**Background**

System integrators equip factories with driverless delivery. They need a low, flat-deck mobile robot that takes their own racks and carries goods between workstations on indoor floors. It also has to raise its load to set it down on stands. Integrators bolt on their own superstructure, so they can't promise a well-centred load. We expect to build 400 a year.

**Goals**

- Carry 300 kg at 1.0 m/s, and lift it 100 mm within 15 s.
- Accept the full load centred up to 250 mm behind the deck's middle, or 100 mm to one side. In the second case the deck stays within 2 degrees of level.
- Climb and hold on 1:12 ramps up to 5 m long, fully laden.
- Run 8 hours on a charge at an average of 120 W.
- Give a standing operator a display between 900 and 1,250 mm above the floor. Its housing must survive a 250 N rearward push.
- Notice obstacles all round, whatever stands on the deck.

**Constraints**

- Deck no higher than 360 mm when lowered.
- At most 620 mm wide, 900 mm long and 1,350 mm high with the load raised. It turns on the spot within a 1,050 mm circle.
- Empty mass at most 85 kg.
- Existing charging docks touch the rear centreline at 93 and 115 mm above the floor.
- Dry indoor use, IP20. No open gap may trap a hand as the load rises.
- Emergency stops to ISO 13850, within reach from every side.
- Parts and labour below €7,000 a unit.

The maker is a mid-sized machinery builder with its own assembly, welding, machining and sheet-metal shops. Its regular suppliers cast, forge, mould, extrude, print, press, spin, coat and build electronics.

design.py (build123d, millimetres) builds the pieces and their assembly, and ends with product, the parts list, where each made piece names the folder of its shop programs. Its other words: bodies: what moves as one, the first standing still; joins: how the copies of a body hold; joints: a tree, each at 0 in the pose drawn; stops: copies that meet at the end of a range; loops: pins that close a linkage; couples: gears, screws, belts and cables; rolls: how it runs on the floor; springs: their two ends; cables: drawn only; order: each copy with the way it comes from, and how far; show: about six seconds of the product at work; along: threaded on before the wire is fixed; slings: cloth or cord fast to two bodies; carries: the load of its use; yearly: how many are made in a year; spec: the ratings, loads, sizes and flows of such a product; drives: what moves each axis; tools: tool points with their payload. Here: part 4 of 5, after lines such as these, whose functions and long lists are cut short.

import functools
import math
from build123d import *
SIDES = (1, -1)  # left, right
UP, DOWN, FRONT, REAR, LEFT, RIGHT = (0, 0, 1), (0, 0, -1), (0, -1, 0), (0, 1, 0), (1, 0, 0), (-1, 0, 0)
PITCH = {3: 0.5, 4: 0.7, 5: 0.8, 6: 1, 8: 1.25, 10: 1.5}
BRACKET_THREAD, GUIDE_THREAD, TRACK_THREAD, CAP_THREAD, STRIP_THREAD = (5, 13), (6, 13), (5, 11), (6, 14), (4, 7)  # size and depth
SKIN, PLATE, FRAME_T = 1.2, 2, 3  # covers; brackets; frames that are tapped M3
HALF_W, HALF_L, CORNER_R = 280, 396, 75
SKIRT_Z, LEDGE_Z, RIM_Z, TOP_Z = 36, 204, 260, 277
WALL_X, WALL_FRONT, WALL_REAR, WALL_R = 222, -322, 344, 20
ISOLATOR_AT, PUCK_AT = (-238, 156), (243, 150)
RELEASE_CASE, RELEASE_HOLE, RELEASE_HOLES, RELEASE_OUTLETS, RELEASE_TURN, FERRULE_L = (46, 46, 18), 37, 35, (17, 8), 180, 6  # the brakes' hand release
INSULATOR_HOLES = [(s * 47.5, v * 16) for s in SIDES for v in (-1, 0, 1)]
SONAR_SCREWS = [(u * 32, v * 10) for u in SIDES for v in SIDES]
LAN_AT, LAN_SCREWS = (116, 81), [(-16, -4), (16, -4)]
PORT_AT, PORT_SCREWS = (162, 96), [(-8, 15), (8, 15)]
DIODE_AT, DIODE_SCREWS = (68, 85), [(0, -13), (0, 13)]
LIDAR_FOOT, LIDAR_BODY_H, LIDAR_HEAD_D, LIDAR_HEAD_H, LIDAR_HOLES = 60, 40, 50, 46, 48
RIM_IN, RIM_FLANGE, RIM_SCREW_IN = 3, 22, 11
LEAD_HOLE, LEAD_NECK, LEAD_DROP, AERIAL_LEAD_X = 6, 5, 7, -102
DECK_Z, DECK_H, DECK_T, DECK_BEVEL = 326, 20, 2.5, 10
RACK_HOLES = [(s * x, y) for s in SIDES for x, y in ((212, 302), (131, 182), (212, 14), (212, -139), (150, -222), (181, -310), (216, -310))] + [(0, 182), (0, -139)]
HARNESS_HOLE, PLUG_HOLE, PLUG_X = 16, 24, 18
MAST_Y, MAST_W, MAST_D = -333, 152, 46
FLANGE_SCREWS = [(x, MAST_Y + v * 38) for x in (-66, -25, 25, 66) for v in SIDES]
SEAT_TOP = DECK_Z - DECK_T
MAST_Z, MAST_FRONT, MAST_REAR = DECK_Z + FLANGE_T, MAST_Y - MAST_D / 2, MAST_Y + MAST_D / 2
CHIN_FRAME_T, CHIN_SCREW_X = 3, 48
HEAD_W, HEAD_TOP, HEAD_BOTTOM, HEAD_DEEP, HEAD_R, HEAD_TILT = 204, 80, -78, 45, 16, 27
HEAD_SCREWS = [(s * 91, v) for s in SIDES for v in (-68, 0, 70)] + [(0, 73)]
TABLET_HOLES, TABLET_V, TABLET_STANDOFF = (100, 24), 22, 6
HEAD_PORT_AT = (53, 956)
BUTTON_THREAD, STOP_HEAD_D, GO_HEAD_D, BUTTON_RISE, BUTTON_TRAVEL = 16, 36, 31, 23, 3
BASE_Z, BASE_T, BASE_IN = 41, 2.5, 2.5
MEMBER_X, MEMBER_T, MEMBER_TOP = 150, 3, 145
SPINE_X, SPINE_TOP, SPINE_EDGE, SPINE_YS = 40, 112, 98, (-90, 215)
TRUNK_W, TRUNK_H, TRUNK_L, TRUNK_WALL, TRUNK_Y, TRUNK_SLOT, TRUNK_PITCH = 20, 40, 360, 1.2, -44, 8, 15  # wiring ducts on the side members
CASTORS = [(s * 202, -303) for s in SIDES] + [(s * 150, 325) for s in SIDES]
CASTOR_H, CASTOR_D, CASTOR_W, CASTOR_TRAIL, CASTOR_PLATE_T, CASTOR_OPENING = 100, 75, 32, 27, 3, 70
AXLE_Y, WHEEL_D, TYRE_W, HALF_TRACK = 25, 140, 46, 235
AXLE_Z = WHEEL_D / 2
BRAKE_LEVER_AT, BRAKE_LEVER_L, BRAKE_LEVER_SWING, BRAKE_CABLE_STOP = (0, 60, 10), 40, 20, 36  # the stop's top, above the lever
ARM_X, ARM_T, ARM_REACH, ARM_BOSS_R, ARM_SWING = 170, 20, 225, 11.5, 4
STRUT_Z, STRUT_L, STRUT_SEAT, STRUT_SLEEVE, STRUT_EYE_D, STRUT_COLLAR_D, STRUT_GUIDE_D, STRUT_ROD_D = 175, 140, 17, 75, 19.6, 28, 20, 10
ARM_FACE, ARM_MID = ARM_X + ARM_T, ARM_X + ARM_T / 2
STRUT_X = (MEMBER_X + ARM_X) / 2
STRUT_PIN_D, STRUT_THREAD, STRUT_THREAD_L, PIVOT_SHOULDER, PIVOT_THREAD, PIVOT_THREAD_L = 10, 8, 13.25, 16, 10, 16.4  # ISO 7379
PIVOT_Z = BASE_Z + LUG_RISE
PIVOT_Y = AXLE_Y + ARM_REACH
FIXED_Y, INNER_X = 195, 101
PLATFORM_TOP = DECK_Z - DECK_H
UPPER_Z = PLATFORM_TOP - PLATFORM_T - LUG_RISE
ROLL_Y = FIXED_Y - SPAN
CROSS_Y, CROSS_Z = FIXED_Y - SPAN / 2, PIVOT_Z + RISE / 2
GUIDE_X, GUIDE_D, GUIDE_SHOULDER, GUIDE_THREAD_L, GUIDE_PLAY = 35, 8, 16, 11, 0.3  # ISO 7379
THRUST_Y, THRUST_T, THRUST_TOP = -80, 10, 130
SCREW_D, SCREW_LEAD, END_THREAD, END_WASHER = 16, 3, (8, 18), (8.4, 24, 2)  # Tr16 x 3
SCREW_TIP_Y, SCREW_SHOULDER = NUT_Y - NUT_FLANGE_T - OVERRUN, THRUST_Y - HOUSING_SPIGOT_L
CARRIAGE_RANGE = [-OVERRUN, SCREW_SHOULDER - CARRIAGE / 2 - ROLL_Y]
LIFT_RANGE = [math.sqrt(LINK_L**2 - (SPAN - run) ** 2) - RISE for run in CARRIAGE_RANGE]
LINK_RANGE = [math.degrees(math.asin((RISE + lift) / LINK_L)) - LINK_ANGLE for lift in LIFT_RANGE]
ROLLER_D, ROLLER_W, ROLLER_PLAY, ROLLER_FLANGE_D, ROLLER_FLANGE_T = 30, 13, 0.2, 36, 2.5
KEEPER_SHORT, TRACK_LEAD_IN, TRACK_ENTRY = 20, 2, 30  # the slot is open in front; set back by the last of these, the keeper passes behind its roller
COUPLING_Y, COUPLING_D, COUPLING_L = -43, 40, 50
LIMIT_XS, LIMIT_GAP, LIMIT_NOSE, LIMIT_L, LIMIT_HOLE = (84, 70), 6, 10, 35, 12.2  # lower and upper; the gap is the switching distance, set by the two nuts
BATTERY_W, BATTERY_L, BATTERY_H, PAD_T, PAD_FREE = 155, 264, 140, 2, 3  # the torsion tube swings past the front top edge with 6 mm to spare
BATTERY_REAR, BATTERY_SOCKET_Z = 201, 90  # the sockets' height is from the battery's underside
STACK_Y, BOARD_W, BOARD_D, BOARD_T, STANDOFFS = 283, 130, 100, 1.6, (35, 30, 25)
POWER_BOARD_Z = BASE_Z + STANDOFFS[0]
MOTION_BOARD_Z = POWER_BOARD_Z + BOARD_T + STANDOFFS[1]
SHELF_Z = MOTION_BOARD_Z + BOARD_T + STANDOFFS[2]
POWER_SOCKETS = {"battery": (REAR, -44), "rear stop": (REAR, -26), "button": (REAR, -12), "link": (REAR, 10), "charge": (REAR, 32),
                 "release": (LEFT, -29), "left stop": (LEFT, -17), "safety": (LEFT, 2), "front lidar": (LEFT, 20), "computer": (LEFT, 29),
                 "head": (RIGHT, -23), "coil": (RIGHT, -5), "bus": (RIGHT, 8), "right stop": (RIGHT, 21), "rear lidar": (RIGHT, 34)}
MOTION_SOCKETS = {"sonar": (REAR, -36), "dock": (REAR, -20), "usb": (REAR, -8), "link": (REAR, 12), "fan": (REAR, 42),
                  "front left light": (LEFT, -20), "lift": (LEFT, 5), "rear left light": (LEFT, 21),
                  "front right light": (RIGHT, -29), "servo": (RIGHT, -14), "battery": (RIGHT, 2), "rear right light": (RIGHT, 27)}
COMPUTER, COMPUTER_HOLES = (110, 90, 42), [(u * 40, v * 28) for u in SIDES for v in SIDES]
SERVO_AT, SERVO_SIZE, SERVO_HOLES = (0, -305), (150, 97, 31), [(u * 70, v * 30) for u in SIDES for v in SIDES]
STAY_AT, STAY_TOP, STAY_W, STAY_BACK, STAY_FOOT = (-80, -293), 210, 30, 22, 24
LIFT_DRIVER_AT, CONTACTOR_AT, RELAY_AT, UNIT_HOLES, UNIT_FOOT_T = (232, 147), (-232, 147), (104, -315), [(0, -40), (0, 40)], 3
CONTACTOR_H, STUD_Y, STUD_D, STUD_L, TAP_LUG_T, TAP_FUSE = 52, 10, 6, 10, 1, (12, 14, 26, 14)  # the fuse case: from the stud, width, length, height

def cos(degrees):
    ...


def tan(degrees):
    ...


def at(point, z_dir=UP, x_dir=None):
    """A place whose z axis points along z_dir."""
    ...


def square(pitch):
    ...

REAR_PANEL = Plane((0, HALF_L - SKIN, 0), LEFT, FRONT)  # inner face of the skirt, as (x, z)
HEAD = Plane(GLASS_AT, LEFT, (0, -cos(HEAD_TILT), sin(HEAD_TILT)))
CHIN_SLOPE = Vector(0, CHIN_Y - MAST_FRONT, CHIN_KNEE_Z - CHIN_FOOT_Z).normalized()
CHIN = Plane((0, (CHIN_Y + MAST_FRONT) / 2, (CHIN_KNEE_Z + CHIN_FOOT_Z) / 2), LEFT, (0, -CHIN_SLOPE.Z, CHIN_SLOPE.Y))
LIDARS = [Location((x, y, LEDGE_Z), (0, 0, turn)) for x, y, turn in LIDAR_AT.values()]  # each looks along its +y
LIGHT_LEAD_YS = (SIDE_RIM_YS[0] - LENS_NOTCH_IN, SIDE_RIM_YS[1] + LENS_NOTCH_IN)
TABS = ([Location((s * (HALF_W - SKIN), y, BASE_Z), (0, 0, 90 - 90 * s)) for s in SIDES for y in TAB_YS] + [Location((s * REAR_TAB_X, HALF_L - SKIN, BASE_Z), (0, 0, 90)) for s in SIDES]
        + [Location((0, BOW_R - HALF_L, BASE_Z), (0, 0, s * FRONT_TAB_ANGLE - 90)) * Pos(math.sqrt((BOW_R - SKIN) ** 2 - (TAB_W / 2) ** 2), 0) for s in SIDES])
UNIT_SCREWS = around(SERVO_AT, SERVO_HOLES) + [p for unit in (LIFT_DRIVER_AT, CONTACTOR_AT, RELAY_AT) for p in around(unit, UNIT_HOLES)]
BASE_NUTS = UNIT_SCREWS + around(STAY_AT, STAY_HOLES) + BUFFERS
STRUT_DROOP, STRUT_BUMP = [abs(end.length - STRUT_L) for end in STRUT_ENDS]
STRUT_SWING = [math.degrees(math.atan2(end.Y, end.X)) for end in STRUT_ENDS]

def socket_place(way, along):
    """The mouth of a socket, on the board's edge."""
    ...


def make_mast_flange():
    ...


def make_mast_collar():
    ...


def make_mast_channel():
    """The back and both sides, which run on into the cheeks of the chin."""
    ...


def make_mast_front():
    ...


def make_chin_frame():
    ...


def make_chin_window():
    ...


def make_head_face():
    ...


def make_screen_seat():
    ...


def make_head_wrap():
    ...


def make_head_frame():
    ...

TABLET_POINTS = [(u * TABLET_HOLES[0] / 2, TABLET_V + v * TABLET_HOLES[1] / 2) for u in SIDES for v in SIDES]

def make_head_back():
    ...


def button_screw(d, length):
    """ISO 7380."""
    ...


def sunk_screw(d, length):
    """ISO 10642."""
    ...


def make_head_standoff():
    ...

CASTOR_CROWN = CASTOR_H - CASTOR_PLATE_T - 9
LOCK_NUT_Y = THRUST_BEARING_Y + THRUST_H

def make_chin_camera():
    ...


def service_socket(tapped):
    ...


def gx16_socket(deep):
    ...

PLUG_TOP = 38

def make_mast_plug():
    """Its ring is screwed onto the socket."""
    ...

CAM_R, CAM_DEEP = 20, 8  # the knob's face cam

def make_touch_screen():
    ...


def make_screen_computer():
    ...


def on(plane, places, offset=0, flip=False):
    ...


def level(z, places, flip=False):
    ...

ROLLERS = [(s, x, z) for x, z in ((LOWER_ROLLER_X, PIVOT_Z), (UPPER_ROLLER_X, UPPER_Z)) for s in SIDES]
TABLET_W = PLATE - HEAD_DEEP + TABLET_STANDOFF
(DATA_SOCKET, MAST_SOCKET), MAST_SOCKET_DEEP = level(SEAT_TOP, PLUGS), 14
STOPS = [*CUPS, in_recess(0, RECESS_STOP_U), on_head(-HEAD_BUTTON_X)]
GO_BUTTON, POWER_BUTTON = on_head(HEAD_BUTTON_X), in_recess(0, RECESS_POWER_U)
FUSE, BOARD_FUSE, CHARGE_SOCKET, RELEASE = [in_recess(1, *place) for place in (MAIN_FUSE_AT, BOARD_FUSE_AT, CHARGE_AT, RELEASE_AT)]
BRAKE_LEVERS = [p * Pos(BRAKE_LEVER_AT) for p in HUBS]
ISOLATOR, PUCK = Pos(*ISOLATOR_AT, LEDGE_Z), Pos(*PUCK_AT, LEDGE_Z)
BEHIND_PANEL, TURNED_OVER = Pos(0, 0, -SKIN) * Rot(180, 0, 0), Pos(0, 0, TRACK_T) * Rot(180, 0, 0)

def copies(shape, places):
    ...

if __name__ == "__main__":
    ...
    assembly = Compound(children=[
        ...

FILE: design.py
        MAST_SOCKET * gx16_socket(MAST_SOCKET_DEEP),  # Mast socket-1
        MAST_SOCKET * make_mast_plug(),  # Mast plug-1
        DATA_SOCKET * gx16_socket(MAST_SOCKET_DEEP),  # Data socket-1
        DATA_SOCKET * make_mast_plug(),  # Data plug-1

        Pos(0, MAST_Y, DECK_Z) * make_mast_flange(),  # Mast flange-1
        *copies(sunk_screw(4, 12), level(MAST_Z, FLANGE_SCREWS)),  # Mast screw
        *copies(make_mast_collar(), [Location((0, MAST_Y, MAST_Z), (0, 0, turn)) for turn in (0, 180)]),  # Mast collar
        Location() * make_mast_channel(),  # Mast channel-1
        Location() * make_mast_front(),  # Mast front-1
        CHIN.location * Pos(0, 0, -SKIN - CHIN_FRAME_T) * make_chin_frame(),  # Chin frame-1
        CHIN.location * Pos(0, -3, -SKIN - CHIN_FRAME_T) * Rot(180, 0, 0) * make_chin_camera(),  # Chin camera-1
        *copies(sunk_screw(3, 8), on(CHIN, [(s * CHIN_SCREW_X, -3) for s in SIDES], -SKIN)),  # Chin screw
        CHIN.location * Pos(0, 0, -SKIN) * make_chin_window(),  # Chin window-1
        at((HEAD_PORT_AT[0], MAST_REAR - SKIN, HEAD_PORT_AT[1]), FRONT) * service_socket(()),  # Head socket-1
        HEAD.location * Pos(0, 0, -HEAD_DEEP) * make_head_back(),  # Head back-1
        *copies(make_head_standoff(), on(HEAD, TABLET_POINTS, PLATE - HEAD_DEEP)),  # Head standoff
        HEAD.location * Pos(0, TABLET_V, TABLET_W) * make_screen_computer(),  # Screen computer-1
        *copies(button_screw(3, 6), on(HEAD, TABLET_POINTS, TABLET_W + BOARD_T)),  # Screen computer screw
        HEAD.location * make_head_wrap(),  # Head wrap-1
        HEAD.location * Pos(0, 0, -SKIN) * make_head_face(),  # Head face-1
        HEAD.location * Pos(0, 0, -2 * SKIN) * make_screen_seat(),  # Screen seat-1
        HEAD.location * Pos(0, 0, PLATE - HEAD_DEEP) * make_head_frame(),  # Head frame-1
        HEAD.location * make_touch_screen(),  # Touch screen-1
        *copies(button_screw(3, 5), on(HEAD, HEAD_SCREWS, -HEAD_DEEP, flip=True)),  # Head screw
    ])


# ---------------------------------------------------------------- the product

def n(piece, *numbers):
    return [f"{piece}-{k}" for k in numbers]


def upto(piece, last, first=1):
    return n(piece, *range(first, last + 1))


def one(*pieces):
    return [f"{piece}-1" for piece in pieces]


def made(name, material, finish, **more):
    return {name: {"folder": name.lower().replace(" ", "_"), "material": material, "finish": finish, **more}}


def bought(name, sold_as, material, finish, grams, **more):
    return {name: {"bought": sold_as, "material": material, "finish": finish, "grams": grams, **more}}


def standard(sold_as, *names, finish=None):
    return {name: {"bought": sold_as, **({"finish": finish} if finish else {})} for name in names}


def tapped(places, d=3, deep=6, z=0):
    return [{"male": False, "d": d, "pitch": PITCH[d], "from": [u, v, z], "to": [u, v, z + deep]} for u, v in places]


def thread(male, d, pitch, z0, z1):
    return [{"male": male, "d": d, "pitch": pitch, "from": [0, 0, z0], "to": [0, 0, z1]}]


WHITE, BLACK, DECK_GREY = "#f2f2f2 paint", "#1c1c1e paint", "#3a3a3c paint"
SHEET, S235, S355, ALU_SHEET, ALU = "steel DC01", "mild steel S235", "structural steel S355", "aluminium 5052-H32", "aluminium 6061-T6"
HUB = "servo hub motor 5.5 inch, 36 V 150 W, 8.5 N m, 4096-count encoder and Hall sensors, 20 N m power-off brake with a release lever for a Bowden cable"
RELEASE_HANDLE = "rotary handle for two Bowden cables, 14 mm pull in half a turn, detent at both ends, switch with 2 NC"
CASTOR = "heavy swivel castor, top plate 76 x 66, 75 x 32 polyurethane, 150 kg"
GEAR_MOTOR = "planetary gear motor 62 mm, 36 V 200 W, 20:1, 150 rpm, 11 N m, keyed shaft, 0.5 N m power-off brake, encoder"
LEAD_SCREW = "lead screw Tr16 x 3 with bronze flange nut, one end machined with a keyseat, the other tapped M8"
RADIAL = "sealed ball bearing 6001-2RS, 12 x 28 x 8"
THRUST = "one-way thrust ball bearing 51101, greased, 12 x 26 x 9"
STOP = "emergency stop button 16 mm, 36 mm head, twist release, 2 NC"
START = "mushroom push button 16 mm, 31 mm head, 1 NO"
MAIN_SWITCH = "battery isolator switch 22 mm, 48 V 50 A"
BARREL_16, BARREL_22 = thread(True, 16, 1, -12, 0), thread(True, 22, 1, -12, 0)
PLUG_RING = (16, 1, 3, 9)

pieces = {}
for entry in [
    *[made(name, S235, BLACK) for name in ("Base plate", "Castor stool", "Side member", "Post", "Post cap", "Spine", "Thrust wall", "Rear bulkhead", "Lug", "Spring tower", "Castor beam")],
    *[made(name, S355, BLACK) for name in ("Cross rib", "Outer rib", "Pivot rib", "Spine tail", "Thrust rib", "Arm lug", "Lift platform", "Mast seat", "Mast beam", "Tapped lug", "Outer link", "Torsion tube")],
    *[made(name, SHEET, WHITE) for name in ("Front skirt", "Rear skirt", "Ledge", "Rear ledge", "Front slot wall", "Rear slot wall", "Slot pillar", "Skirt tab", "Stop cup", "Button recess", "Fuse tray", "Hatch frame",
                                            "Rear hatch", "Air tray", "Door frame", "Side door", "Camera frame", "Left rim", "Right rim", "Front rim", "Front rim flange", "Rear rim", "Mast flange",
                                            "Mast collar", "Mast channel", "Mast front", "Chin frame", "Head back", "Head wrap", "Head face", "Screen seat", "Head frame")],
    *[made(name, S355, "zinc steel") for name in ("Inner link", "Axle cap", "Roller track")],
    *[made(name, "steel C45", "blackened steel") for name in ("Arm pin", "Lug pin", "Cross pin", "Carriage pin", "Roller pin", "Roller")],
    *[made(name, "wear steel 450 HB", "blackened steel") for name in ("Nut plate", "Carriage plate")],
    *[made(name, ALU, "aluminium") for name in ("Carriage", "Motor bracket", "Bearing housing")],
    *[made(name, SHEET, "zinc steel") for name in ("Limit bracket", "Battery strap", "Harness stay")],
    *[made(name, "PC", "#8ff2fa plastic") for name in ("Front light", "Rear light")],
    *[made(name, "acrylic", "#161618 plastic") for name in ("Docking window", "Chin window")],
    *[made(name, "FR4", "green") for name in ("Power board", "Motion board")],
    *[made(name, "acetal (POM)", "black plastic") for name in ("Strut sleeve", "Strip insulator", "Roller cage")],
    *[made(name, ALU, "#7fa8d0 anodised aluminium") for name in ("Suspension arm", "Castor seat")], made("Strut rod", "free-cutting steel 11SMnPb30", "zinc steel"),
    made("Suspension spring", "spring steel", "#7fa8d0 paint"), made("Computer shelf", ALU_SHEET, "aluminium"), made("Lidar cradle", SHEET, BLACK),
    made("Charging strip", "brass C360", "nickel"), made("Top plate", ALU_SHEET, BLACK), *[made(name, ALU_SHEET, DECK_GREY) for name in ("Deck", "Deck rib", "Short deck rib")],

    # Every screw in metal goes in with medium threadlocker, except the side door's thumb screws.
    standard("ISO7380 M3x5", "Camera screw", "Hatch screw", "Cradle screw", "Head screw", finish="zinc steel"),
    bought("Thumb screw", "knurled thumb screw M3 x 6, head 12 mm wide and 7.5 mm high", "steel", "zinc steel", 3.7, threads=thread(True, 3, PITCH[3], -6, 0)),
    standard("ISO7380 M3x6", "Shelf screw", "Computer screw", "Panel screw", "Screen computer screw", "Fan screw", "Speaker screw", "Release screw", finish="zinc steel"),
    standard("ISO7380 M3x8", "Insulator screw", "Stack screw", finish="zinc steel"),
    standard("ISO7380 M4x6", "Strap screw", "Rim screw"), standard("ISO7380 M4x8", "Limit screw", "Unit screw", "Stay screw", "Tab screw"), standard("ISO7380 M4x16", "Strip screw"), standard("ISO7380 M5x12", "Track screw"),
    standard("ISO7380 M6x8", "Post screw"), standard("ISO7380 M6x10", "Deck screw", finish="blackened steel"), standard("ISO7380 M6x12", "Castor screw"), standard("ISO7380 M6x20", "Cap screw"),
    standard("ISO4762 M3x14", "Lidar screw", finish="blackened steel"), standard("ISO4762 M8x16", "End screw"), standard("ISO4762 M8x35", "Tail screw"),
    standard("ISO4762 M5x16", "Nut screw"), standard("ISO4762 M5x18", "Motor screw"), standard("ISO4762 M5x20", "Bracket screw"), standard("ISO4762 M5x30", "Housing screw"),
    standard("ISO7089 M5", "Nut washer"), bought("End washer", "large washer ISO 7093 M8, 8.4 x 24 x 2, 300 HV", "steel", "zinc steel", 6),
    standard("ISO10642 M3x8", "Chin screw"), standard("ISO10642 M4x12", "Mast screw", finish="blackened steel"), standard("TAPPING 2.9x9.5", "Light screw", finish="blackened steel"),
    standard("CLINCH M3", "Cradle nut", "Lidar nut", "Tray nut"), standard("CLINCH M5", "Rack nut"), standard("CLINCH M4", "Rim nut", "Base nut", "Strap nut", "Bracket nut", "Tab nut"), standard("CLINCH M6", "Fixture nut", "Castor nut", "Deck nut"),
    standard("ISO4035 M12x1", "Lock nut"), standard("ISO4035 M8", "Strut nut"), standard("ISO4032 M6", "Stud nut"), bought("Screw key", "parallel key DIN 6885 A 3 x 3 x 14", "steel C45", "steel", 1),
    standard("DIN6799 9", "Arm clip", "Lug clip", "Roller clip"), bought("Cross clip", "shaft circlip DIN 471 20 x 1.2, groove 19 x 1.3", "spring steel", "blackened steel", 1.3, flexible=True),
    bought("Bearing outer ring", RADIAL, "bearing steel 100Cr6", "steel", 16), bought("Bearing inner ring", RADIAL, "bearing steel 100Cr6", "steel", 6),
    bought("Strut screw", "ground shoulder screw, ISO 7379, shoulder 10 x 20, thread M8", "steel", "blackened steel", 27, threads=thread(True, STRUT_THREAD, PITCH[STRUT_THREAD], -STRUT_THREAD_L, 0)),
    bought("Pivot screw", "ground shoulder screw, ISO 7379, shoulder 12 x 16, thread M10", "steel", "blackened steel", 40, threads=thread(True, PIVOT_THREAD, PITCH[PIVOT_THREAD], -PIVOT_THREAD_L, 0)),
    bought("Guide screw", "ground shoulder screw, ISO 7379, shoulder 8 x 16, thread M6", "steel", "blackened steel", 13.5, threads=thread(True, GUIDE_THREAD[0], PITCH[GUIDE_THREAD[0]], -GUIDE_THREAD_L, 0)),
    bought("Nut roller", "cylindrical roller DIN 5402, 7 x 10, greased", "bearing steel 100Cr6", "ground steel", 3),
    *[bought(name, f"flanged composite bush {sizes}", "steel, bronze and PTFE", "bronze", grams) for name, sizes, grams in (
        ("Arm bush", "12 x 14 x 9, flange 20", 4), ("Link bush", "12 x 14 x 9, flange 20", 4), ("Roller bush", "12 x 14 x 12, flange 20", 5), ("Cross bush", "20 x 23 x 11.5, flange 30", 12))],
    bought("Low standoff", f"hexagon standoff M3 x {STANDOFFS[0]}, female-female", "brass", "brass", 7, threads=thread(False, 3, 0.5, 0, 8) + thread(False, 3, 0.5, STANDOFFS[0] - 8, STANDOFFS[0])),
    *[bought(name, f"hexagon standoff M3 x {high}, male-female", "brass", "brass", round(high * 0.2, 1), threads=thread(True, 3, 0.5, -6, 0) + thread(False, 3, 0.5, high - 8, high))
      for name, high in zip(("Middle standoff", "Top standoff"), STANDOFFS[1:])],
    bought("Head standoff", "tapped weld stud M3, 6 x 6, for capacitor discharge", "mild steel S235", WHITE, 1, threads=thread(False, 3, 0.5, TABLET_STANDOFF - 5, TABLET_STANDOFF)),
    bought("Grommet", "open grommet, hole 16, bore 12, panel 2.5", "rubber EPDM", "black rubber", 1.5), bought("Lead grommet", "slit grommet, hole 6, bore 4, panel 1.2", "rubber EPDM", "black rubber", 0.2),
    bought("Panel nut M16", "panel nut M16 x 1", "brass", "nickel", 3, threads=thread(False, 16, 1, 0, 3)),
    bought("Panel nut M22", "panel nut M22 x 1", "brass", "nickel", 4, threads=thread(False, 22, 1, 0, 3)),
    bought("Limit nut", "panel nut M12 x 1", "brass", "nickel", 4, threads=thread(False, 12, 1, 0, 4)),
    bought("Aerial nut", "SMA panel nut 1/4-36", "brass", "brass", 0.4, threads=thread(False, 6.35, 0.706, 0, 2)),
    bought("Droop buffer", "rubber buffer 15 x 13, M4 stud", "rubber", "black rubber", 5, threads=thread(True, 4, 0.7, -5, 0)),
    bought("Battery pad", "self-adhesive soft foam tape 30 x 3", "foam", "black rubber", 4),
    bought("Wiring duct", "self-adhesive slotted wiring duct 40 x 20 with lid, 360 long", "PVC", "grey plastic", 58),

    bought("Castor plate", CASTOR, "zinc steel", "blackened steel", 160), bought("Castor fork", CASTOR, "zinc steel", "blackened steel", 210), bought("Castor wheel", CASTOR, "polyurethane", "#1a1a1a plastic", 130),
    bought("Hub shaft", HUB, "steel C45", "steel", 160), bought("Hub brake", HUB, "steel and copper", "blackened steel", 1130), bought("Brake lever", HUB, "steel", "zinc steel", 17),
    bought("Hub stator", HUB, "electrical steel and copper", "copper", 1050), bought("Hub encoder", HUB, "FR4", "green", 8),
    bought("Hub bearing", HUB, "bearing steel 100Cr6", "steel", 39), bought("Hub seal", HUB, "rubber NBR", "black rubber", 3), bought("Hub magnet ring", HUB, "steel and magnets", "steel", 680),
    bought("Hub inner cover", HUB, "aluminium", BLACK, 150), bought("Hub outer cover", HUB, "aluminium", BLACK, 150), bought("Hub tyre", HUB, "polyurethane", "#1a1a1a plastic", 240),
    bought("Lead screw", LEAD_SCREW, "steel C45", "steel", 240, threads=thread(True, 12, 1, LOCK_NUT_Y - 2, COUPLING_Y - 1) + tapped([(0, 0)], *END_THREAD, SCREW_TIP_Y)),
    bought("Lead nut", LEAD_SCREW, "bronze", "bronze", 235),
    bought("Thrust race", THRUST, "bearing steel 100Cr6", "ground steel", 13.6), bought("Thrust washer", THRUST, "bearing steel 100Cr6", "ground steel", 8.4),
    bought("Coupling", "jaw coupling 40 x 50 with keyed clamp hubs, bores 10 and 12, 17 N m", "aluminium", "aluminium", 135),
    bought("Lift gearbox", GEAR_MOTOR, "steel", "steel", 900), bought("Lift motor", GEAR_MOTOR, "steel", BLACK, 1250), bought("Lift motor shaft", GEAR_MOTOR, "steel C45", "steel", 38),
    bought("Lift brake", GEAR_MOTOR, "steel", "blackened steel", 250),
    bought("Limit switch", "inductive limit switch M12, 12 V, NC, shielded for flush mounting, factor 1 (6 mm on aluminium too)", "brass", "nickel", 20, threads=thread(True, 12, 1, -LIMIT_L, 0)),
    bought("Bellows", "rectangular bellows 738 x 524, 35 to 160 high, with hook-and-loop ends", "fabric", "#101010 fabric", 450),

    bought("Battery", "LiFePO4 battery 38.4 V 30 Ah, 12S, with protection board, thermistor, fused charge port and CAN", "cells in a steel case", "#2a4f8f paint", 9500),
    bought("Servo driver", "two-channel hub servo driver 24 to 48 V, 15 A (30 A peak) a channel, CAN, enable input and two brake outputs", "aluminium", BLACK, 430),
    bought("Lift driver", "reversing DC motor driver 12 to 48 V, 15 A, fused, CAN, with enable, encoder and limit inputs, two status outputs and a brake output", "aluminium", "aluminium", 130),
    bought("Contactor", "DC contactor 48 V 50 A with mirror contact, coil 12 V 3 W, M6 studs", "PBT", "black plastic", 160,
           threads=[{"male": True, "d": STUD_D, "pitch": PITCH[STUD_D], "from": [0, s * STUD_Y, CONTACTOR_H], "to": [0, s * STUD_Y, CONTACTOR_H + STUD_L]} for s in SIDES]),
    bought("Precharge fuse", "fuse holder with an M6 ring lug and a 2 A 58 V blade fuse", "PBT", "black plastic", 12),
    bought("Safety relay", "two-channel emergency stop relay 12 V 2 W, PL e, with cross-short detection, feedback loop and three force-guided contacts", "PA6", "yellow plastic", 170),
    bought("Navigation computer", "fanless navigation computer 12 V 20 W, four Ethernet ports, USB, WiFi, 4G modem and 3 W speaker amplifier", "aluminium", BLACK, 520, threads=tapped(COMPUTER_HOLES)),
    bought("Lidar", "lidar 270 degrees, 25 m, 905 nm, 12 V 3 W, Ethernet", "PC", "#0e0e0e plastic", 170),
    bought("Front camera", "depth camera 79 x 63 degrees, USB 5 V 2 W", "PC", "#101010 plastic", 70),
    bought("Chin camera", "depth camera module, USB 5 V 2 W", "aluminium", "#101010 plastic", 35, threads=tapped([(s * CHIN_SCREW_X, 0) for s in SIDES], deep=7)),
    bought("Docking receiver", "infrared docking receiver 5 V", "ABS", "black plastic", 25),
    bought("Sonar", "ultrasonic range sensor, two heads, 5 V", "ABS", "black plastic", 30, threads=tapped(SONAR_SCREWS)),
    bought("Network socket", "RJ45 panel socket", "PVC", "black plastic", 15, threads=tapped(LAN_SCREWS)),
    bought("Service socket", "USB-C and audio panel socket", "PVC", "black plastic", 10, threads=tapped(PORT_SCREWS)),
    bought("Head socket", "USB-C and audio socket, self-adhesive", "PVC", "black plastic", 5),
    bought("Charge switch", "ideal diode module, two inputs, 60 V 15 A", "PBT", "black plastic", 18, threads=tapped(DIODE_SCREWS)),
    bought("Fan", "fan 40 x 10, 12 V 1 W", "PBT", "black plastic", 14), bought("Speaker", "speaker 40 mm, 4 ohm 3 W", "steel", "blackened steel", 35),
    bought("Stop body", STOP, "pa6", "red plastic", 12, threads=BARREL_16), bought("Stop head", STOP, "pa6", "#e01818 plastic", 8),
    bought("Start body", START, "pa6", "green plastic", 12, threads=BARREL_16), bought("Start head", START, "pa6", "#1cb828 plastic", 6),
    bought("Power button", "latching power button 22 mm with lit symbol, 48 V 5 A", "stainless steel", "stainless steel", 28, threads=BARREL_22),
    bought("Isolator body", MAIN_SWITCH, "pa6", "black plastic", 40, threads=BARREL_22), bought("Isolator key", MAIN_SWITCH, "pa6", "#c81414 plastic", 10),
    bought("Release case", RELEASE_HANDLE, "pa6", "black plastic", 60, threads=tapped(square(RELEASE_HOLES))), bought("Release knob", RELEASE_HANDLE, "pa6", "#e8b810 plastic", 12),
    bought("Fuse holder", "panel fuse holder 22 mm with 40 A 58 V fuse", "PBT", "black plastic", 22, threads=BARREL_22),
    bought("Charge socket", "GX16 charging socket, 2 pins, 7 A", "zinc", "nickel", 12, threads=BARREL_16),
    bought("Board fuse holder", "panel fuse holder 16 mm with 5 A 125 V fuse", "PBT", "black plastic", 10, threads=BARREL_16),
    *[bought(f"{name} socket", f"GX16 panel socket, {pins} pins, 5 A", "zinc", "nickel", 12, threads=BARREL_16 + thread(True, *PLUG_RING)) for name, pins in (("Mast", 6), ("Data", 8))],
    *[bought(f"{name} plug", f"GX16 cable plug, {pins} pins, 5 A", "zinc", "nickel", 16, threads=thread(False, *PLUG_RING)) for name, pins in (("Mast", 6), ("Data", 8))],
    bought("Radio aerial", "puck aerial for 4G", "ABS", "black plastic", 30, threads=BARREL_16),
    bought("WiFi aerial", "rod aerial 2.4 and 5 GHz on an SMA bulkhead", "ABS", "#ece8d4 plastic", 14, threads=thread(True, 6.35, 0.706, -9, 0)),
    bought("Front LED strip", "LED strip 12 V 2 W, cyan, 12 x 200", "polyimide", "#8ff2fa plastic", 5), bought("Rear LED strip", "LED strip 12 V 2 W, cyan, 12 x 190", "polyimide", "#8ff2fa plastic", 5),
    bought("Touch screen", "7 inch touch screen 1024 x 600, 5 V 3 W", "glass", "#08080a plastic", 210), bought("Screen computer", "screen computer board 12 V 6 W", "FR4", "green", 45),
]:
    pieces.update(entry)

SIDE_NAMES = ("left", "right")
CORNER_NAMES = ("front left", "front right", "rear left", "rear right")
HUB_FIXED, HUB_TURNING = ("Hub shaft", "Hub stator", "Hub encoder", "Hub brake"), ("Hub magnet ring", "Hub inner cover", "Hub outer cover", "Hub tyre", "Hub seal")
MAST_WELDMENT = one("Mast flange", "Mast channel", "Mast front", "Chin frame", "Head back") + upto("Mast collar", 2)
HEAD_WELDMENT = one("Head wrap", "Head face", "Screen seat", "Head frame")

bodies = {
    "frame": one("Base plate"),
    "deck": [*one("Lift platform", "Mast seat", "Deck", "Mast socket", "Mast plug", "Data socket", "Data plug", "Chin camera", "Chin window", "Head socket", "Screen computer", "Touch screen", "Start body"),
             *MAST_WELDMENT, *HEAD_WELDMENT, *n("Lug", 5, 6), *upto("Tapped lug", 2), *upto("Pivot screw", 2), *n("Roller track", 3, 4), *upto("Track screw", 8, 5), *upto("Deck rib", 4), *upto("Fixture nut", 2),
             *upto("Rack nut", len(RACK_HOLES)), *upto("Mast beam", 2), *upto("Short deck rib", 2), *upto("Deck nut", 8), *upto("Deck screw", 8), *upto("Mast screw", 8), *upto("Chin screw", 2),
             *upto("Head standoff", 4), *upto("Screen computer screw", 4), *upto("Head screw", 7), "Stop body-4", *n("Panel nut M16", 4, 5, 9, 10)],
    "inner links": [*upto("Inner link", 2), *upto("Link bush", 4), *upto("Cross bush", 2), *upto("Cross pin", 2), *upto("Cross clip", 2)],
    "outer links": [*upto("Outer link", 2), "Torsion tube-1", *n("Link bush", 5, 6), *n("Cross bush", 3, 4), *upto("Roller pin", 2), *n("Roller clip", 3, 4)],
    "carriage": [*one("Carriage", "Lead nut", "Nut plate", "Carriage plate", "Roller cage"), *upto("Nut roller", 2), *upto("Guide screw", 2), *upto("Nut screw", 2), *upto("Nut washer", 2),
                 *upto("Carriage pin", 2), *n("Roller clip", 1, 2)],
    "release knob": one("Release knob"),
    "screw": [*one("Lead screw", "End washer", "End screw", "Screw key", "Bearing inner ring", "Thrust race", "Coupling", "Lift motor shaft"), *upto("Lock nut", 2)],
    **{f"roller {k}": [f"Roller-{k}", f"Roller bush-{k}"] for k in range(1, 5)},
}
joints = [
    {"name": "lift", "type": "slide", "on": "frame", "moves": "deck", "at": [0, FIXED_Y, UPPER_Z], "axis": UP, "range": LIFT_RANGE},
    {"name": "outer link pivot", "type": "hinge", "on": "frame", "moves": "outer links", "at": [0, FIXED_Y, PIVOT_Z], "axis": RIGHT, "range": LINK_RANGE},
    {"name": "inner link pivot", "type": "hinge", "on": "deck", "moves": "inner links", "at": [0, FIXED_Y, UPPER_Z], "axis": LEFT, "range": LINK_RANGE},
    {"name": "carriage", "type": "slide", "on": "frame", "moves": "carriage", "at": [0, ROLL_Y, PIVOT_Z], "axis": REAR, "range": CARRIAGE_RANGE},
    {"name": "lift screw", "type": "hinge", "on": "frame", "moves": "screw", "at": [0, THRUST_Y, PIVOT_Z], "axis": FRONT},
    *[{"name": f"roller {k}", "type": "hinge", "on": "carriage" if z == PIVOT_Z else "outer links", "moves": f"roller {k}", "at": [s * (x + ROLLER_W / 2), ROLL_Y, z], "axis": LEFT}
      for k, (s, x, z) in enumerate(ROLLERS, 1)],
    {"name": "brake release", "type": "hinge", "on": "frame", "moves": "release knob", "at": tuple(RELEASE.position), "axis": RIGHT, "range": [0, RELEASE_TURN], "holds_by": one("Release knob", "Release case")},
]
loops = [{"between": ["inner links", "outer links"], "at": [0, CROSS_Y, CROSS_Z], "axis": LEFT}, {"between": ["inner links", "carriage"], "at": [0, ROLL_Y, PIVOT_Z], "axis": LEFT}]
stops = [{"joint": "lift", "at": end, "between": pair} for end, pair in zip(LIFT_RANGE, (one("Lead nut", "End washer"), one("Carriage", "Bearing housing")))]
couples = [{"follows": "lift screw", "drive": "carriage", "ratio": 360 / SCREW_LEAD, "between": ["Lead screw-1", "Lead nut-1"], "unit": True}]
drives = [{"joint": "lift", "by": ["Lift gearbox-1", "Lift motor shaft-1"], "rated": 4000, "peak": 6000, "speed": 10, "brake": True}]  # force at the bottom of the stroke, where it is least; mean speed
springs = []

for k, (s, side) in enumerate(zip(SIDES, SIDE_NAMES), 1):
    bodies[f"{side} arm"] = [*(f"{part}-{k}" for part in (*HUB_FIXED, "Suspension arm", "Axle cap", "Strut screw", "Castor seat")), f"Castor plate-{k + 2}", *upto("Castor screw", 4 * k + 8, 4 * k + 5),
                             *(c for part in ("Hub bearing", "Arm bush", "Cap screw", "Tail screw") for c in n(part, 2 * k - 1, 2 * k))]
    bodies[f"{side} wheel"] = [f"{part}-{k}" for part in HUB_TURNING]
    bodies[f"{side} strut sleeve"] = [f"Strut sleeve-{k}", f"Suspension spring-{k}"]
    bodies[f"{side} strut rod"] = [f"Strut rod-{k}"]
    bodies[f"{side} brake lever"] = [f"Brake lever-{k}"]
    joints += [
        {"name": f"{side} suspension", "type": "hinge", "on": "frame", "moves": f"{side} arm", "at": [s * ARM_MID, PIVOT_Y, PIVOT_Z], "axis": RIGHT, "range": [-ARM_SWING, ARM_SWING]},
        {"name": f"{side} wheel", "type": "hinge", "on": f"{side} arm", "moves": f"{side} wheel", "at": [s * HALF_TRACK, AXLE_Y, AXLE_Z], "axis": LEFT},
        {"name": f"{side} strut eye", "type": "hinge", "on": "frame", "moves": f"{side} strut sleeve", "at": [s * STRUT_X, AXLE_Y + STRUT_L, STRUT_Z], "axis": RIGHT, "range": STRUT_SWING},
        {"name": f"{side} strut", "type": "slide", "on": f"{side} strut sleeve", "moves": f"{side} strut rod", "at": [s * STRUT_X, AXLE_Y + STRUT_L / 2, STRUT_Z], "axis": REAR, "range": [-STRUT_DROOP, STRUT_BUMP]},
        {"name": f"{side} brake lever", "type": "hinge", "on": f"{side} arm", "moves": f"{side} brake lever", "at": tuple(BRAKE_LEVERS[k - 1].position), "axis": (-s, 0, 0), "range": [0, BRAKE_LEVER_SWING]},
    ]
    couples.append({"follows": f"{side} brake lever", "drive": "brake release", "ratio": BRAKE_LEVER_SWING / RELEASE_TURN, "cable": True})
    loops.append({"between": [f"{side} strut rod", f"{side} arm"], "at": [s * STRUT_X, AXLE_Y, STRUT_Z], "axis": LEFT})
    stops += [{"joint": f"{side} suspension", "at": -ARM_SWING, "between": [f"Suspension arm-{k}", f"Droop buffer-{k}"]},
              {"joint": f"{side} suspension", "at": ARM_SWING, "between": [f"Strut rod-{k}", f"Strut sleeve-{k}"]}]
    springs.append({"copy": f"Suspension spring-{k}", "from": [f"{side} strut rod", [s * STRUT_X, AXLE_Y + STRUT_SEAT, STRUT_Z]], "to": [f"{side} strut sleeve", [s * STRUT_X, AXLE_Y + STRUT_L - STRUT_SEAT, STRUT_Z]]})
    drives.append({"joint": f"{side} wheel", "by": [f"Hub stator-{k}", f"Hub magnet ring-{k}"], "rated": 8.5, "peak": 25.5, "speed": 820, "brake": True})

for k, (corner, carrier, (x, y)) in enumerate(zip(CORNER_NAMES, ("frame", "frame", "left arm", "right arm"), CASTORS), 1):
    bodies[f"{corner} fork"], bodies[f"{corner} castor wheel"] = [f"Castor fork-{k}"], [f"Castor wheel-{k}"]
    joints += [{"name": f"{corner} swivel", "type": "hinge", "on": carrier, "moves": f"{corner} fork", "at": [x, y, CASTOR_CROWN], "axis": UP},
               {"name": f"{corner} castor", "type": "hinge", "on": f"{corner} fork", "moves": f"{corner} castor wheel", "at": [x - CASTOR_TRAIL, y, CASTOR_D / 2], "axis": REAR}]

BUTTONS = [("left stop", "Stop head-1", "frame"), ("right stop", "Stop head-2", "frame"), ("rear stop", "Stop head-3", "frame"), ("head stop", "Stop head-4", "deck"), ("start button", "Start head-1", "deck")]
for (name, head, body), place in zip(BUTTONS, (*STOPS, GO_BUTTON)):
    bodies[name] = [head]
    joints.append({"name": name, "type": "slide", "on": body, "moves": name, "at": tuple((place * Pos(0, 0, 7)).position), "axis": tuple(-Plane(place).z_dir), "range": [0, BUTTON_TRAVEL]})
bodies["isolator"] = one("Isolator key")
joints.append({"name": "isolator", "type": "hinge", "on": "frame", "moves": "isolator", "at": [*ISOLATOR_AT, LEDGE_Z], "axis": UP, "range": [0, 90]})


def joined(how, first, others):
    return [[first, other, how] for other in others]


def paired(how, firsts, seconds):
    return [[a, b, how] for a, b in zip(firsts, seconds)]


CLINCHED = [("Castor stool", 2, "Castor nut", 4), ("Spine", 2, "Strap nut", 2), ("Limit bracket", 1, "Bracket nut", 2), ("Skirt tab", len(TABS), "Tab nut", 1), ("Lidar cradle", 2, "Cradle nut", 4),
            ("Lidar cradle", 2, "Lidar nut", 4), ("Air tray", 1, "Tray nut", 8), ("Deck", 1, "Rack nut", len(RACK_HOLES)), ("Base plate", 1, "Base nut", len(BASE_NUTS))]

FRAME_RIBS = [copy for rib in ("Cross rib", "Outer rib", "Pivot rib", "Thrust rib", "Spine tail") for copy in upto(rib, 2)]

# The frame is MIG welded in a jig; covers, mast, head and deck are TIG stitched and dressed.
joins = [
    *joined("weld", "Base plate-1", [*upto("Castor stool", 2), *upto("Side member", 2), *upto("Post", 6), *upto("Spine", 2), *one("Thrust wall", "Rear bulkhead"), *upto("Lug", 4), *upto("Arm lug", 4)]),
    *joined("weld", "Base plate-1", FRAME_RIBS), *joined("weld", "Castor beam-1", upto("Castor stool", 2) + upto("Side member", 2)),
    *[join for k in (1, 2) for join in joined("weld", f"Side member-{k}", [f"{part}-{k}" for part in ("Cross rib", "Outer rib", "Pivot rib", "Thrust rib", "Castor stool", "Spring tower")] + one("Rear bulkhead"))],
    *[join for k in (1, 2) for join in joined("weld", f"Spine-{k}", [f"Cross rib-{k}", f"Thrust rib-{k}", *one("Thrust wall", "Rear bulkhead")])],
    *[join for k in (1, 2) for join in joined("weld", f"Spine tail-{k}", [f"Pivot rib-{k}", "Rear bulkhead-1"])],
    *[join for rib in ("Pivot rib", "Outer rib") for join in paired("weld", upto("Arm lug", 4), n(rib, 1, 1, 2, 2))],
    *joined("weld", "Lift platform-1", upto("Mast beam", 2) + n("Lug", 5, 6) + upto("Tapped lug", 2)), *joined("weld", "Mast seat-1", upto("Mast beam", 2)),
    *paired("weld", upto("Post", 6), upto("Post cap", 6)), *joined("weld", "Torsion tube-1", upto("Outer link", 2)),
    *joined("weld", "Ledge-1", one("Front skirt", "Front slot wall", "Rear slot wall", "Slot pillar")), *joined("weld", "Rear ledge-1", one("Ledge", "Rear skirt", "Rear slot wall")),
    *joined("weld", "Front skirt-1", [*one("Rear skirt", "Door frame", "Camera frame"), *upto("Skirt tab", 6), *n("Skirt tab", 9, 10), *upto("Stop cup", 2)]),
    *joined("weld", "Rear skirt-1", one("Hatch frame", "Button recess") + n("Skirt tab", 7, 8)), ["Rear hatch-1", "Air tray-1", "weld"], ["Door frame-1", "Fuse tray-1", "weld"], ["Front rim-1", "Front rim flange-1", "weld"],
    *joined("weld", "Deck-1", upto("Deck rib", 4) + upto("Short deck rib", 2)), *joined("weld", "Mast flange-1", [*upto("Mast collar", 2), *one("Mast channel", "Mast front")]),
    *joined("weld", "Mast channel-1", one("Mast front", "Head back")), ["Mast front-1", "Chin frame-1", "weld"],
    *joined("weld", "Head wrap-1", one("Head face", "Head frame")), ["Head face-1", "Screen seat-1", "weld"], *joined("weld", "Head back-1", upto("Head standoff", 4)),
    *paired("press", upto("Arm bush", 4), n("Suspension arm", 1, 1, 2, 2)), *paired("press", upto("Roller bush", 4), upto("Roller", 4)),
    *paired("press", upto("Link bush", 6), n("Inner link", 1, 1, 2, 2) + upto("Outer link", 2)), *paired("press", upto("Cross bush", 4), upto("Inner link", 2) + upto("Outer link", 2)),
    *joined("press", "Carriage-1", upto("Carriage pin", 2)), *paired("press", upto("Roller pin", 2), upto("Outer link", 2)),
    ["Bearing outer ring-1", "Bearing housing-1", "press"], ["Thrust race-1", "Lead screw-1", "press"], *joined("clamp", "Coupling-1", one("Lead screw", "Lift motor shaft")),
    *paired("press", upto("Rim nut", 11), one("Left rim") * 3 + one("Right rim") * 3 + one("Front rim flange") * 3 + one("Rear rim") * 2),
    *joined("press", "Lift platform-1", upto("Deck nut", 8)), *joined("press", "Deck rib-3", upto("Fixture nut", 2)),
    *[[f"{part}-{k}", f"{name}-{each * (k - 1) + j}", "press"] for part, count, name, each in CLINCHED for k in range(1, count + 1) for j in range(1, each + 1)],
    *paired("glue", upto("Battery pad", 2), upto("Spine", 2)), *paired("glue", upto("Wiring duct", 2), upto("Side member", 2)), *joined("glue", "Docking receiver-1", one("Rear skirt", "Docking window")),

    *paired("glue", upto("Front LED strip", 2) + upto("Rear LED strip", 2), upto("Front light", 2) + upto("Rear light", 2)),
    ["Chin window-1", "Chin frame-1", "glue"], ["Touch screen-1", "Screen seat-1", "glue"], ["Head socket-1", "Mast channel-1", "glue"],
    *joined("glue", "Bellows-1", one("Top plate", "Deck")),  # its hook-and-loop tape is stuck on, and peels open for service
]


def put(what, way=UP, travel=40):
    return {"put": [what] if isinstance(what, str) else what, "from": [round(v, 4) for v in way], "travel": travel}


def led(what, *moves):
    return {"put": [what] if isinstance(what, str) else what, "path": [list(move) for move in moves]}


def group(name, first, *steps):
    return {"group": name, "steps": [{"put": [first] if isinstance(first, str) else first}, *steps]}


def axis_of(place, sign=1):
    return tuple(Plane(place).z_dir * sign)


def panel_steps(parts, panel_nut, place):
    return [put(parts, axis_of(place), 60), put(panel_nut, axis_of(place, -1), 30)]


def castor(k):
    return n("Castor plate", k) + n("Castor fork", k) + n("Castor wheel", k)


def suspension_steps(k, s):
    out, inward, pair = (s, 0, 0), (-s, 0, 0), (2 * k - 1, 2 * k)
    hub = [f"{part}-{k}" for part in (*HUB_FIXED, *HUB_TURNING, "Brake lever")] + n("Hub bearing", *pair)
    return [
        group(f"rear castor {k}", f"Castor seat-{k}", put(castor(k + 2), DOWN, 40), put(upto("Castor screw", 4 * k + 8, 4 * k + 5), DOWN, 110)),
        group(f"rocker {k}", f"Suspension arm-{k}", put(f"Arm bush-{pair[0]}", inward, 15), put(f"Arm bush-{pair[1]}", out, 15), put(hub, out, 30), put(f"Axle cap-{k}", DOWN, 20), put(n("Cap screw", *pair), DOWN, 25),
              put(f"@rear castor {k}", REAR, 150), put(n("Tail screw", *pair))),
        put(f"@rocker {k}", UP, 300), put(f"Arm pin-{k}", out, 90), put(f"Arm clip-{k}", UP, 250),
        group(f"strut {k}", f"Strut sleeve-{k}", put(f"Suspension spring-{k}", FRONT, 70), put(f"Strut rod-{k}", FRONT, 90)),
        put(f"@strut {k}", UP, 120), put(f"Strut screw-{k}", inward, 70), put(f"Strut screw-{k + 2}", out, 70), put(f"Strut nut-{k}", inward, 12),  # a clamp holds the spring at its fitted length meanwhile
    ]


def link_steps(k, s):
    out, inward = (s, 0, 0), (-s, 0, 0)
    return [group(f"inner link {k}", f"Inner link-{k}", put(n("Link bush", 2 * k - 1, 2 * k) + n("Cross bush", k), out, 15)),
            *[group(f"roller {j}", f"Roller-{j}", put(f"Roller bush-{j}", inward, 15)) for j in (k, k + 2)]]


FACING, CHIN_OUT = tuple(HEAD.z_dir), tuple(CHIN.z_dir)

order = [
    # Frame weldment
    {"put": one("Base plate")}, put(upto("Base nut", len(BASE_NUTS)), DOWN), put(one("Thrust wall", "Rear bulkhead"), UP, 100), put(FRAME_RIBS[:-2], UP, 100), put(FRAME_RIBS[-2:], UP, 100),
    *[step for k in (1, 2) for step in (group(f"spine {k}", f"Spine-{k}", put(n("Strap nut", 2 * k - 1, 2 * k), DOWN, 15)), put(f"@spine {k}", UP, 100))], put(upto("Lug", 4) + upto("Arm lug", 4), UP, 100),
    *[step for k in (1, 2) for step in (group(f"stool {k}", f"Castor stool-{k}", put(upto("Castor nut", 4 * k, 4 * k - 3))), put(f"@stool {k}", UP, 100))],
    put(upto("Side member", 2), UP, 120), put("Castor beam-1", UP, 60), put(upto("Post", 6), UP, 120), put(upto("Spring tower", 2), UP, 250), put(upto("Post cap", 6)),
    # Running gear
    put(upto("Wiring duct", 2), UP, 200), put(castor(1), DOWN, 120), put(castor(2), DOWN, 120), put(upto("Castor screw", 8), DOWN, 110), put(upto("Droop buffer", 2), UP, 250),
    *suspension_steps(1, 1), *suspension_steps(2, -1),
    # Lift
    put("Limit switch-2", FRONT, 40), put("Limit nut-3", REAR, 30), put("Limit nut-4", FRONT, 20), put(upto("Roller track", 2), UP, 200), put(upto("Track screw", 4), DOWN),
    *link_steps(1, 1), *link_steps(2, -1),
    group("outer frame", "Torsion tube-1", put("Outer link-1", LEFT), put("Outer link-2", RIGHT), put(["Link bush-5", "Cross bush-3", "Roller pin-1"], RIGHT), put(["Link bush-6", "Cross bush-4", "Roller pin-2"], LEFT)),
    group("scissor", "Carriage-1", put("Carriage pin-1", LEFT), put("Carriage pin-2", RIGHT), put("Carriage plate-1", FRONT), put("Roller cage-1", FRONT), put(upto("Nut roller", 2), FRONT),
          put("Nut plate-1", FRONT), put(upto("Guide screw", 2), FRONT), put(one("Lead screw", "Lead nut"), FRONT, 220), put(upto("Nut washer", 2), FRONT), put(upto("Nut screw", 2), FRONT),
          put("End washer-1", FRONT), put("End screw-1", FRONT), put("@inner link 1", LEFT), put("@inner link 2", RIGHT), put("@outer frame", UP, 240),
          put("Cross pin-1", RIGHT), put("Cross clip-1", LEFT), put("Cross pin-2", LEFT), put("Cross clip-2", RIGHT),
          *[put(f"@roller {k}", (s, 0, 0)) for k, (s, *_) in enumerate(ROLLERS, 1)], put(upto("Roller clip", 4), UP, 25)),
    led("@scissor", (0, -75, 0), (0, 0, 300)),  # its rollers run into the open ends of the tracks as the screw goes through the thrust wall
    led("Lug pin-1", (-35, 0, 0), (0, 40, 0), (0, 0, 250)), led("Lug pin-2", (35, 0, 0), (0, 40, 0), (0, 0, 250)), put(n("Lug clip", 1, 2), UP, 250),
    group("screw bearing", "Bearing housing-1", put(one("Bearing outer ring", "Bearing inner ring"), FRONT, 20)),
    led("@screw bearing", (0, 75, 0), (0, 0, 300)),
    led(one("Thrust race", "Thrust washer"), (0, 50, 0), (0, 0, 300)), led("Lock nut-1", (0, 40, 0), (0, 0, 300)), led("Lock nut-2", (0, 40, 0), (0, 0, 300)),
    put(upto("Housing screw", 4), REAR, 35), put("Screw key-1", UP, 100), put("Coupling-1", REAR, 450), put("Motor bracket-1", REAR, 450),
    led(upto("Bracket screw", 4), (0, -30, 0), (0, 0, 90), (0, -70, 0), (0, 0, 200)),
    put(one("Lift gearbox", "Lift motor", "Lift brake", "Lift motor shaft"), REAR, 450), put(upto("Motor screw", 4), REAR, 400),
    # Battery and electronics; the battery lifts out through the platform once the deck is off
    put(upto("Battery pad", 2), UP, 200), put("Battery-1", UP, 200), put(upto("Battery strap", 2), UP, 200), put(upto("Strap screw", 4), UP, 200),
    put("Servo driver-1", FRONT, 150), led("Safety relay-1", (0, 25, 0), (0, 0, 260)), put(one("Lift driver", "Contactor"), UP, 260), put(upto("Unit screw", len(UNIT_SCREWS)), UP, 260),
    put("Precharge fuse-1"), put(upto("Stud nut", 2)),
    group("lower limit", "Limit bracket-1", put(upto("Bracket nut", 2), UP, 60), put("Limit switch-1", REAR, 40), put("Limit nut-1", REAR, 20), put("Limit nut-2", FRONT, 35)),
    put("@lower limit", UP, 300), put(upto("Limit screw", 2), DOWN),
    put("Harness stay-1", UP, 60), put(upto("Stay screw", 2), UP, 260), put("Grommet-1"),
    put(upto("Low standoff", 4), UP, 260), put(upto("Stack screw", 4), DOWN), put("Power board-1", UP, 260), put(upto("Middle standoff", 4), UP, 260), put("Motion board-1", UP, 260), put(upto("Top standoff", 4), UP, 260),
    group("computer", "Computer shelf-1", put("Navigation computer-1"), put(upto("Computer screw", 4), DOWN)), put("@computer", UP, 200), put(upto("Shelf screw", 4), UP, 200),
    # Body shell
    *[group(f"cradle {k}", f"Lidar cradle-{k}", put(upto("Cradle nut", 4 * k, 4 * k - 3) + upto("Lidar nut", 4 * k, 4 * k - 3), DOWN, 50)) for k in (1, 2)],
    group("contacts", "Strip insulator-1", put(upto("Charging strip", 2), REAR), put(upto("Strip screw", 4), FRONT)),
    *[group(f"tab {k}", f"Skirt tab-{k}", put(f"Tab nut-{k}")) for k in range(1, len(TABS) + 1)],
    group("shell", "Front skirt-1", put("Stop cup-1", LEFT), put("Stop cup-2", RIGHT), put("Door frame-1", RIGHT), put("Fuse tray-1", RIGHT), put("Camera frame-1", REAR),
          put("Rear skirt-1", REAR), *[put(f"@tab {k}", DOWN) for k in range(1, len(TABS) + 1)], put(one("Hatch frame", "Button recess"), FRONT),
          put("Ledge-1"), put("Rear ledge-1"), put(one("Front slot wall", "Rear slot wall")), put("Slot pillar-1", UP, 80),
          put("Front camera-1", REAR), put(upto("Camera screw", 2), REAR), put("Docking receiver-1", FRONT),
          put("Docking window-1", REAR), put("@contacts", FRONT), put(one("Sonar", "Network socket", "Service socket", "Charge switch"), FRONT), put(upto("Panel screw", 10) + upto("Insulator screw", len(INSULATOR_HOLES)), REAR),
          *[step for k in (1, 2, 3) for step in panel_steps(n("Stop body", k) + n("Stop head", k), f"Panel nut M16-{k}", STOPS[k - 1])],
          *panel_steps("Power button-1", "Panel nut M22-1", POWER_BUTTON), *panel_steps(one("Isolator body", "Isolator key"), "Panel nut M22-2", ISOLATOR),
          put("Radio aerial-1"), led("Panel nut M16-7", (0, 0, -12), (-100, 0, 0)), *panel_steps("Fuse holder-1", "Panel nut M22-3", FUSE), *panel_steps("Charge socket-1", "Panel nut M16-6", CHARGE_SOCKET),
          *panel_steps("Board fuse holder-1", "Panel nut M16-8", BOARD_FUSE), put(one("Release case", "Release knob"), RIGHT), put(upto("Release screw", 4), LEFT),
          put("@cradle 1", DOWN, 250), put("@cradle 2", DOWN, 250), put(upto("Cradle screw", 8), UP, 80), put("Side door-1", LEFT), put(upto("Thumb screw", 2), LEFT)),
    put("@shell", UP, 300), put(upto("Tab screw", len(TABS)), DOWN), put(upto("Lidar", 2), UP, 120), put(upto("Lidar screw", 8), UP, 100), put(upto("Lead grommet", 5), UP, 20),
    group("hatch", "Air tray-1", put(upto("Tray nut", 8), REAR, 15), put("Rear hatch-1", REAR), put(one("Fan", "Speaker"), FRONT), put(upto("Fan screw", 4) + upto("Speaker screw", 4), FRONT)),
    put("@hatch", REAR, 50), put(upto("Hatch screw", 6), REAR),
    # Light rim
    group("left rim", "Left rim-1", put(upto("Rim nut", 3), DOWN)), group("right rim", "Right rim-1", put(upto("Rim nut", 6, 4), DOWN)),
    group("front rim", "Front rim-1", put("Front rim flange-1", REAR), put(upto("Rim nut", 9, 7), DOWN)),
    group("rear rim", "Rear rim-1", put(upto("Rim nut", 11, 10), DOWN), led("WiFi aerial-1", (12, 0, 0), (0, 0, -30)), led("Aerial nut-1", (-12, 0, 0), (0, 0, -30))),
    *[group(f"{end} light {k}", f"{end} light-{k}", put(f"{end} LED strip-{k}")) for end in ("Front", "Rear") for k in (1, 2)],
    group("light rim", "Top plate-1", *[put(f"@{name} rim", DOWN) for name in ("left", "right", "front", "rear")], put(upto("Rim screw", 11)),
          *[put(f"@{end} light {k}", DOWN) for end in ("Front", "Rear") for k in (1, 2)], put(upto("Light screw", 8))),
    put("@light rim", UP, 80), put(upto("Post screw", 6)), put("Bellows-1", UP, 80),
    # Lift platform, with the lift down: it is set on the upper rollers with its tracks and pushed forward, and its two pivot screws go in through its opening
    group("platform", "Lift platform-1", put(upto("Deck nut", 8), DOWN), put(n("Lug", 5, 6) + upto("Tapped lug", 2), DOWN, 50), put(upto("Mast beam", 2)), put("Mast seat-1"),
          put(one("Mast socket", "Data socket"), UP, 60), put(n("Panel nut M16", 9, 10), DOWN, 40), put(n("Roller track", 3, 4), DOWN), put(upto("Track screw", 8, 5))),
    led("@platform", (0, TRACK_ENTRY, 0), (0, 0, 100)), led("Pivot screw-1", (-45, 0, 0), (0, 0, 80)), led("Pivot screw-2", (45, 0, 0), (0, 0, 80)),
    # Deck, mast and head; the mast is held over the deck on its spare cable while its plugs are screwed on
    group("fixture rib", "Deck rib-3", put(upto("Fixture nut", 2), DOWN)),
    group("deck", "Deck-1", put(upto("Rack nut", len(RACK_HOLES)), DOWN), put(n("Deck rib", 1, 2, 4) + upto("Short deck rib", 2), DOWN), put("@fixture rib", DOWN)), put("@deck", UP, 80), put(upto("Deck screw", 8)),
    group("head", "Head wrap-1", put("Head face-1", FACING), put("Screen seat-1", tuple(-HEAD.z_dir), 60), put("Head frame-1", tuple(-HEAD.z_dir)),
          *panel_steps(n("Stop body", 4) + n("Stop head", 4), "Panel nut M16-4", STOPS[3]), *panel_steps(one("Start body", "Start head"), "Panel nut M16-5", GO_BUTTON), put("Touch screen-1", FACING)),
    group("mast front", "Mast front-1", put("Chin frame-1", tuple(-CHIN.z_dir))),
    group("head back", "Head back-1", put(upto("Head standoff", 4), FACING, 15)),
    group("mast", "Mast channel-1", put("@mast front", FRONT, 60), put("Mast collar-1", REAR), put("Mast collar-2", FRONT), put("Mast flange-1", DOWN), put("@head back", FACING),
          led("Head socket-1", (0, -8, 0), (-20, 0, 0), (0, 0, 12), tuple(HEAD.z_dir * 70)), led("Chin camera-1", tuple(CHIN_SLOPE * 12), (0, 0, 25), tuple(HEAD.z_dir * 60)), put(upto("Chin screw", 2), CHIN_OUT),
          put("Chin window-1", CHIN_OUT), put("Screen computer-1", FACING), put(upto("Screen computer screw", 4), FACING), put("@head", FACING, 80), put(upto("Head screw", 7), tuple(-HEAD.z_dir))),
    put(one("Mast plug", "Data plug")), put("@mast", UP, 60), put(upto("Mast screw", 8)),
]


# ---------------------------------------------------------------- wiring

def run(d, corners, body="frame", bend=3.6):
    """Points along a cable that is laid round corners, bent no tighter than so many diameters."""
    spots, radius = [Vector(p) for p in corners], bend * d
    ways = [(b - a).normalized() for a, b in zip(spots, spots[1:])]
    marks = [(spots[0], ways[0])]
    for here, before, after in zip(spots[1:], ways, ways[1:]):
        half = before.get_angle(after) / 2
        if half < 0.01:
            continue
        marks += [(here - before * radius * tan(half), before), (here + (after - before).normalized() * radius * (1 / cos(half) - 1), (before + after).normalized()),
                  (here + after * radius * tan(half), after)]
    marks.append((spots[-1], ways[-1]))
    marks = [b for a, b in zip([None] + marks, marks) if not a or (b[0] - a[0]).dot(b[1]) > 0.5]
    return [[body, [round(v, 2) for v in point], [round(v, 3) for v in way]] for point, way in marks]


def lead(d, colour, *corners, body="frame"):
    return {"d": d, "finish": f"{colour} rubber", "through": run(d, corners, body)}


def slack_lead(d, colour, body, moving, *corners):
    """The first corners ride on a body that moves; the cable hangs free from there to the frame."""
    return {"d": d, "finish": f"{colour} rubber", "through": run(d, moving, body) + run(d, corners)}


def twin_lead(*corners):
    """A red and a black core, side by side."""
    return [{"d": 1.4, "finish": f"{colour} rubber", "through": run(3, [Vector(p) + Vector(by, by, by) for p in corners])} for colour, by in (("red", 0.5), ("black", -0.5))]


def spot(place, u=0, v=0, w=0):
    return tuple((place * Pos(u, v, w)).position)


def in_socket(way, along):
    u, v = socket_place(way, along)
    return u - 4 * way[0], v - 4 * way[1]


def on_power(name, aside=0):
    u, v = in_socket(*POWER_SOCKETS[name])
    return (u + aside, STACK_Y + v, POWER_BOARD_Z + 5)


def on_motion(name):
    u, v = in_socket(*MOTION_SOCKETS[name])
    return (u, STACK_Y + v, round(MOTION_BOARD_Z + 3))


def on_computer(way, along):
    u, v = (way[0] * COMPUTER[0] / 2, along) if way[0] else (along, way[1] * COMPUTER[1] / 2)
    return (u, STACK_Y + v, round(SHELF_Z + 16))


def on_battery(x):
    return (x, BATTERY_REAR + 8, SPINE_TOP + PAD_T + BATTERY_SOCKET_Z)


def on_servo(x):
    return (x, SERVO_AT[1] + 52, BASE_Z + 16)


def on_relay(y):
    return (RELAY_AT[0], y, BASE_Z + 50)


def to_lift_driver(x, y, z):
    """Over the left rocker, and down to the driver's rear face."""
    return [(205, y, z), (x, y, 100), (x, y, BASE_Z + 17), (x, LIFT_DRIVER_AT[1] + 34, BASE_Z + 17)]


def in_duct(s, column, z, *ys):
    """Along one of three columns in a wiring duct, which are counted from its lid."""
    return [(s * (MEMBER_X - TRUNK_W + (4.5, 10, 14.5)[column]), y, z) for y in ys]


def from_side(socket, x, z):
    return [(x, socket[1], z), (x, *socket[1:]), socket]


def from_behind(socket, y, z):
    return [(socket[0], y, z), (socket[0], y, socket[2]), socket]


def on_contactor(s, aside=0):
    return (CONTACTOR_AT[0] + aside, CONTACTOR_AT[1] + s * STUD_Y, BASE_Z + CONTACTOR_H + STUD_L)


def on_rear(x, z, deep):
    return spot(REAR_PANEL.location, x, z, deep)


def in_head(*points):
    return [spot(HEAD.location, *p) for p in points]


def hub_lead(s, body):
    return slack_lead(6, "black", body, [(s * (ARM_X + 6), AXLE_Y, AXLE_Z), (s * (ARM_X - 20), AXLE_Y, AXLE_Z)], *in_duct(s, 0, 86, -31), *in_duct(s, 0, 110, -31, -253), (s * 55, -253, 110), on_servo(s * 55))


def from_release(u, v, *backs):
    return [spot(RELEASE * BEHIND_PANEL, u, v, RELEASE_CASE[2] + back) for back in backs]


def bowden_cable(k, side, *corners):
    """The sheath runs from the release knob's case to the stop on a wheel's brake, in a bow that follows the rocker; its wire ties the cam to the lever."""
    cam, start, bend = from_release(RELEASE_OUTLETS[k], 0, CAM_DEEP - RELEASE_CASE[2], FERRULE_L, FERRULE_L + 31)
    above, stop, nipple = [spot(BRAKE_LEVERS[k], -BRAKE_LEVER_L, rise) for rise in (BRAKE_CABLE_STOP + 10, BRAKE_CABLE_STOP - 6, 6)]
    sheath = run(5, [start, bend, (*bend[:2], corners[0][2]), *corners], bend=6) + run(5, [above, stop], f"{side} arm")
    wire = run(1.5, [cam, start], "release knob")[:1] + sheath + run(1.5, [stop, nipple], f"{side} brake lever")[1:]
    return [{"d": 5, "finish": "black rubber", "through": sheath}, {"d": 1.5, "finish": "steel", "through": wire}]


def from_lidar(k, aside):
    return [spot(LIDARS[k], aside, -LIDAR_FOOT / 2 - back, -LIDAR_BODY_H / 2) for back in (0, 25)]


def from_light(s, end):
    """Out of the notch of a corner light, across the slot under the top plate, and through the wall."""
    return [(s * x, LIGHT_LEAD_YS[end], z) for x, z in ((HALF_W - RIM_IN - 10, TOP_Z - 2), (HALF_W - 25, TOP_Z - 2), (WALL_X + 12, TOP_Z - LEAD_DROP), (WALL_X - 12, TOP_Z - LEAD_DROP))]


def down_the_mast(s):
    """With 240 mm of spare cable folded inside the mast."""
    fold = [(-k * s * PLUG_X, MAST_Y + 8 * s, z) for k, z in ((3, 760), (3, 450), (1, 450), (1, 570))]
    return [*in_head((s * 2.6, TABLET_V - 13, TABLET_W + 4.5), (s * 2.6, -7, TABLET_W + 4.5)), (s * 2.6, MAST_Y, 860), *fold, (s * PLUG_X, MAST_Y, 570), (s * PLUG_X, MAST_Y, SEAT_TOP + PLUG_TOP)]


def under_the_deck(s):
    """From a socket of the mast down in a loop that rolls as the deck rises."""
    y, under = STAY_AT[1] - s * 2.6, PLATFORM_TOP - 16
    return [(s * PLUG_X, MAST_Y, SEAT_TOP - MAST_SOCKET_DEEP), (s * PLUG_X, MAST_Y, under), (s * 2.6, y, under), (s * 2.6, y, STAY_TOP - 50)]
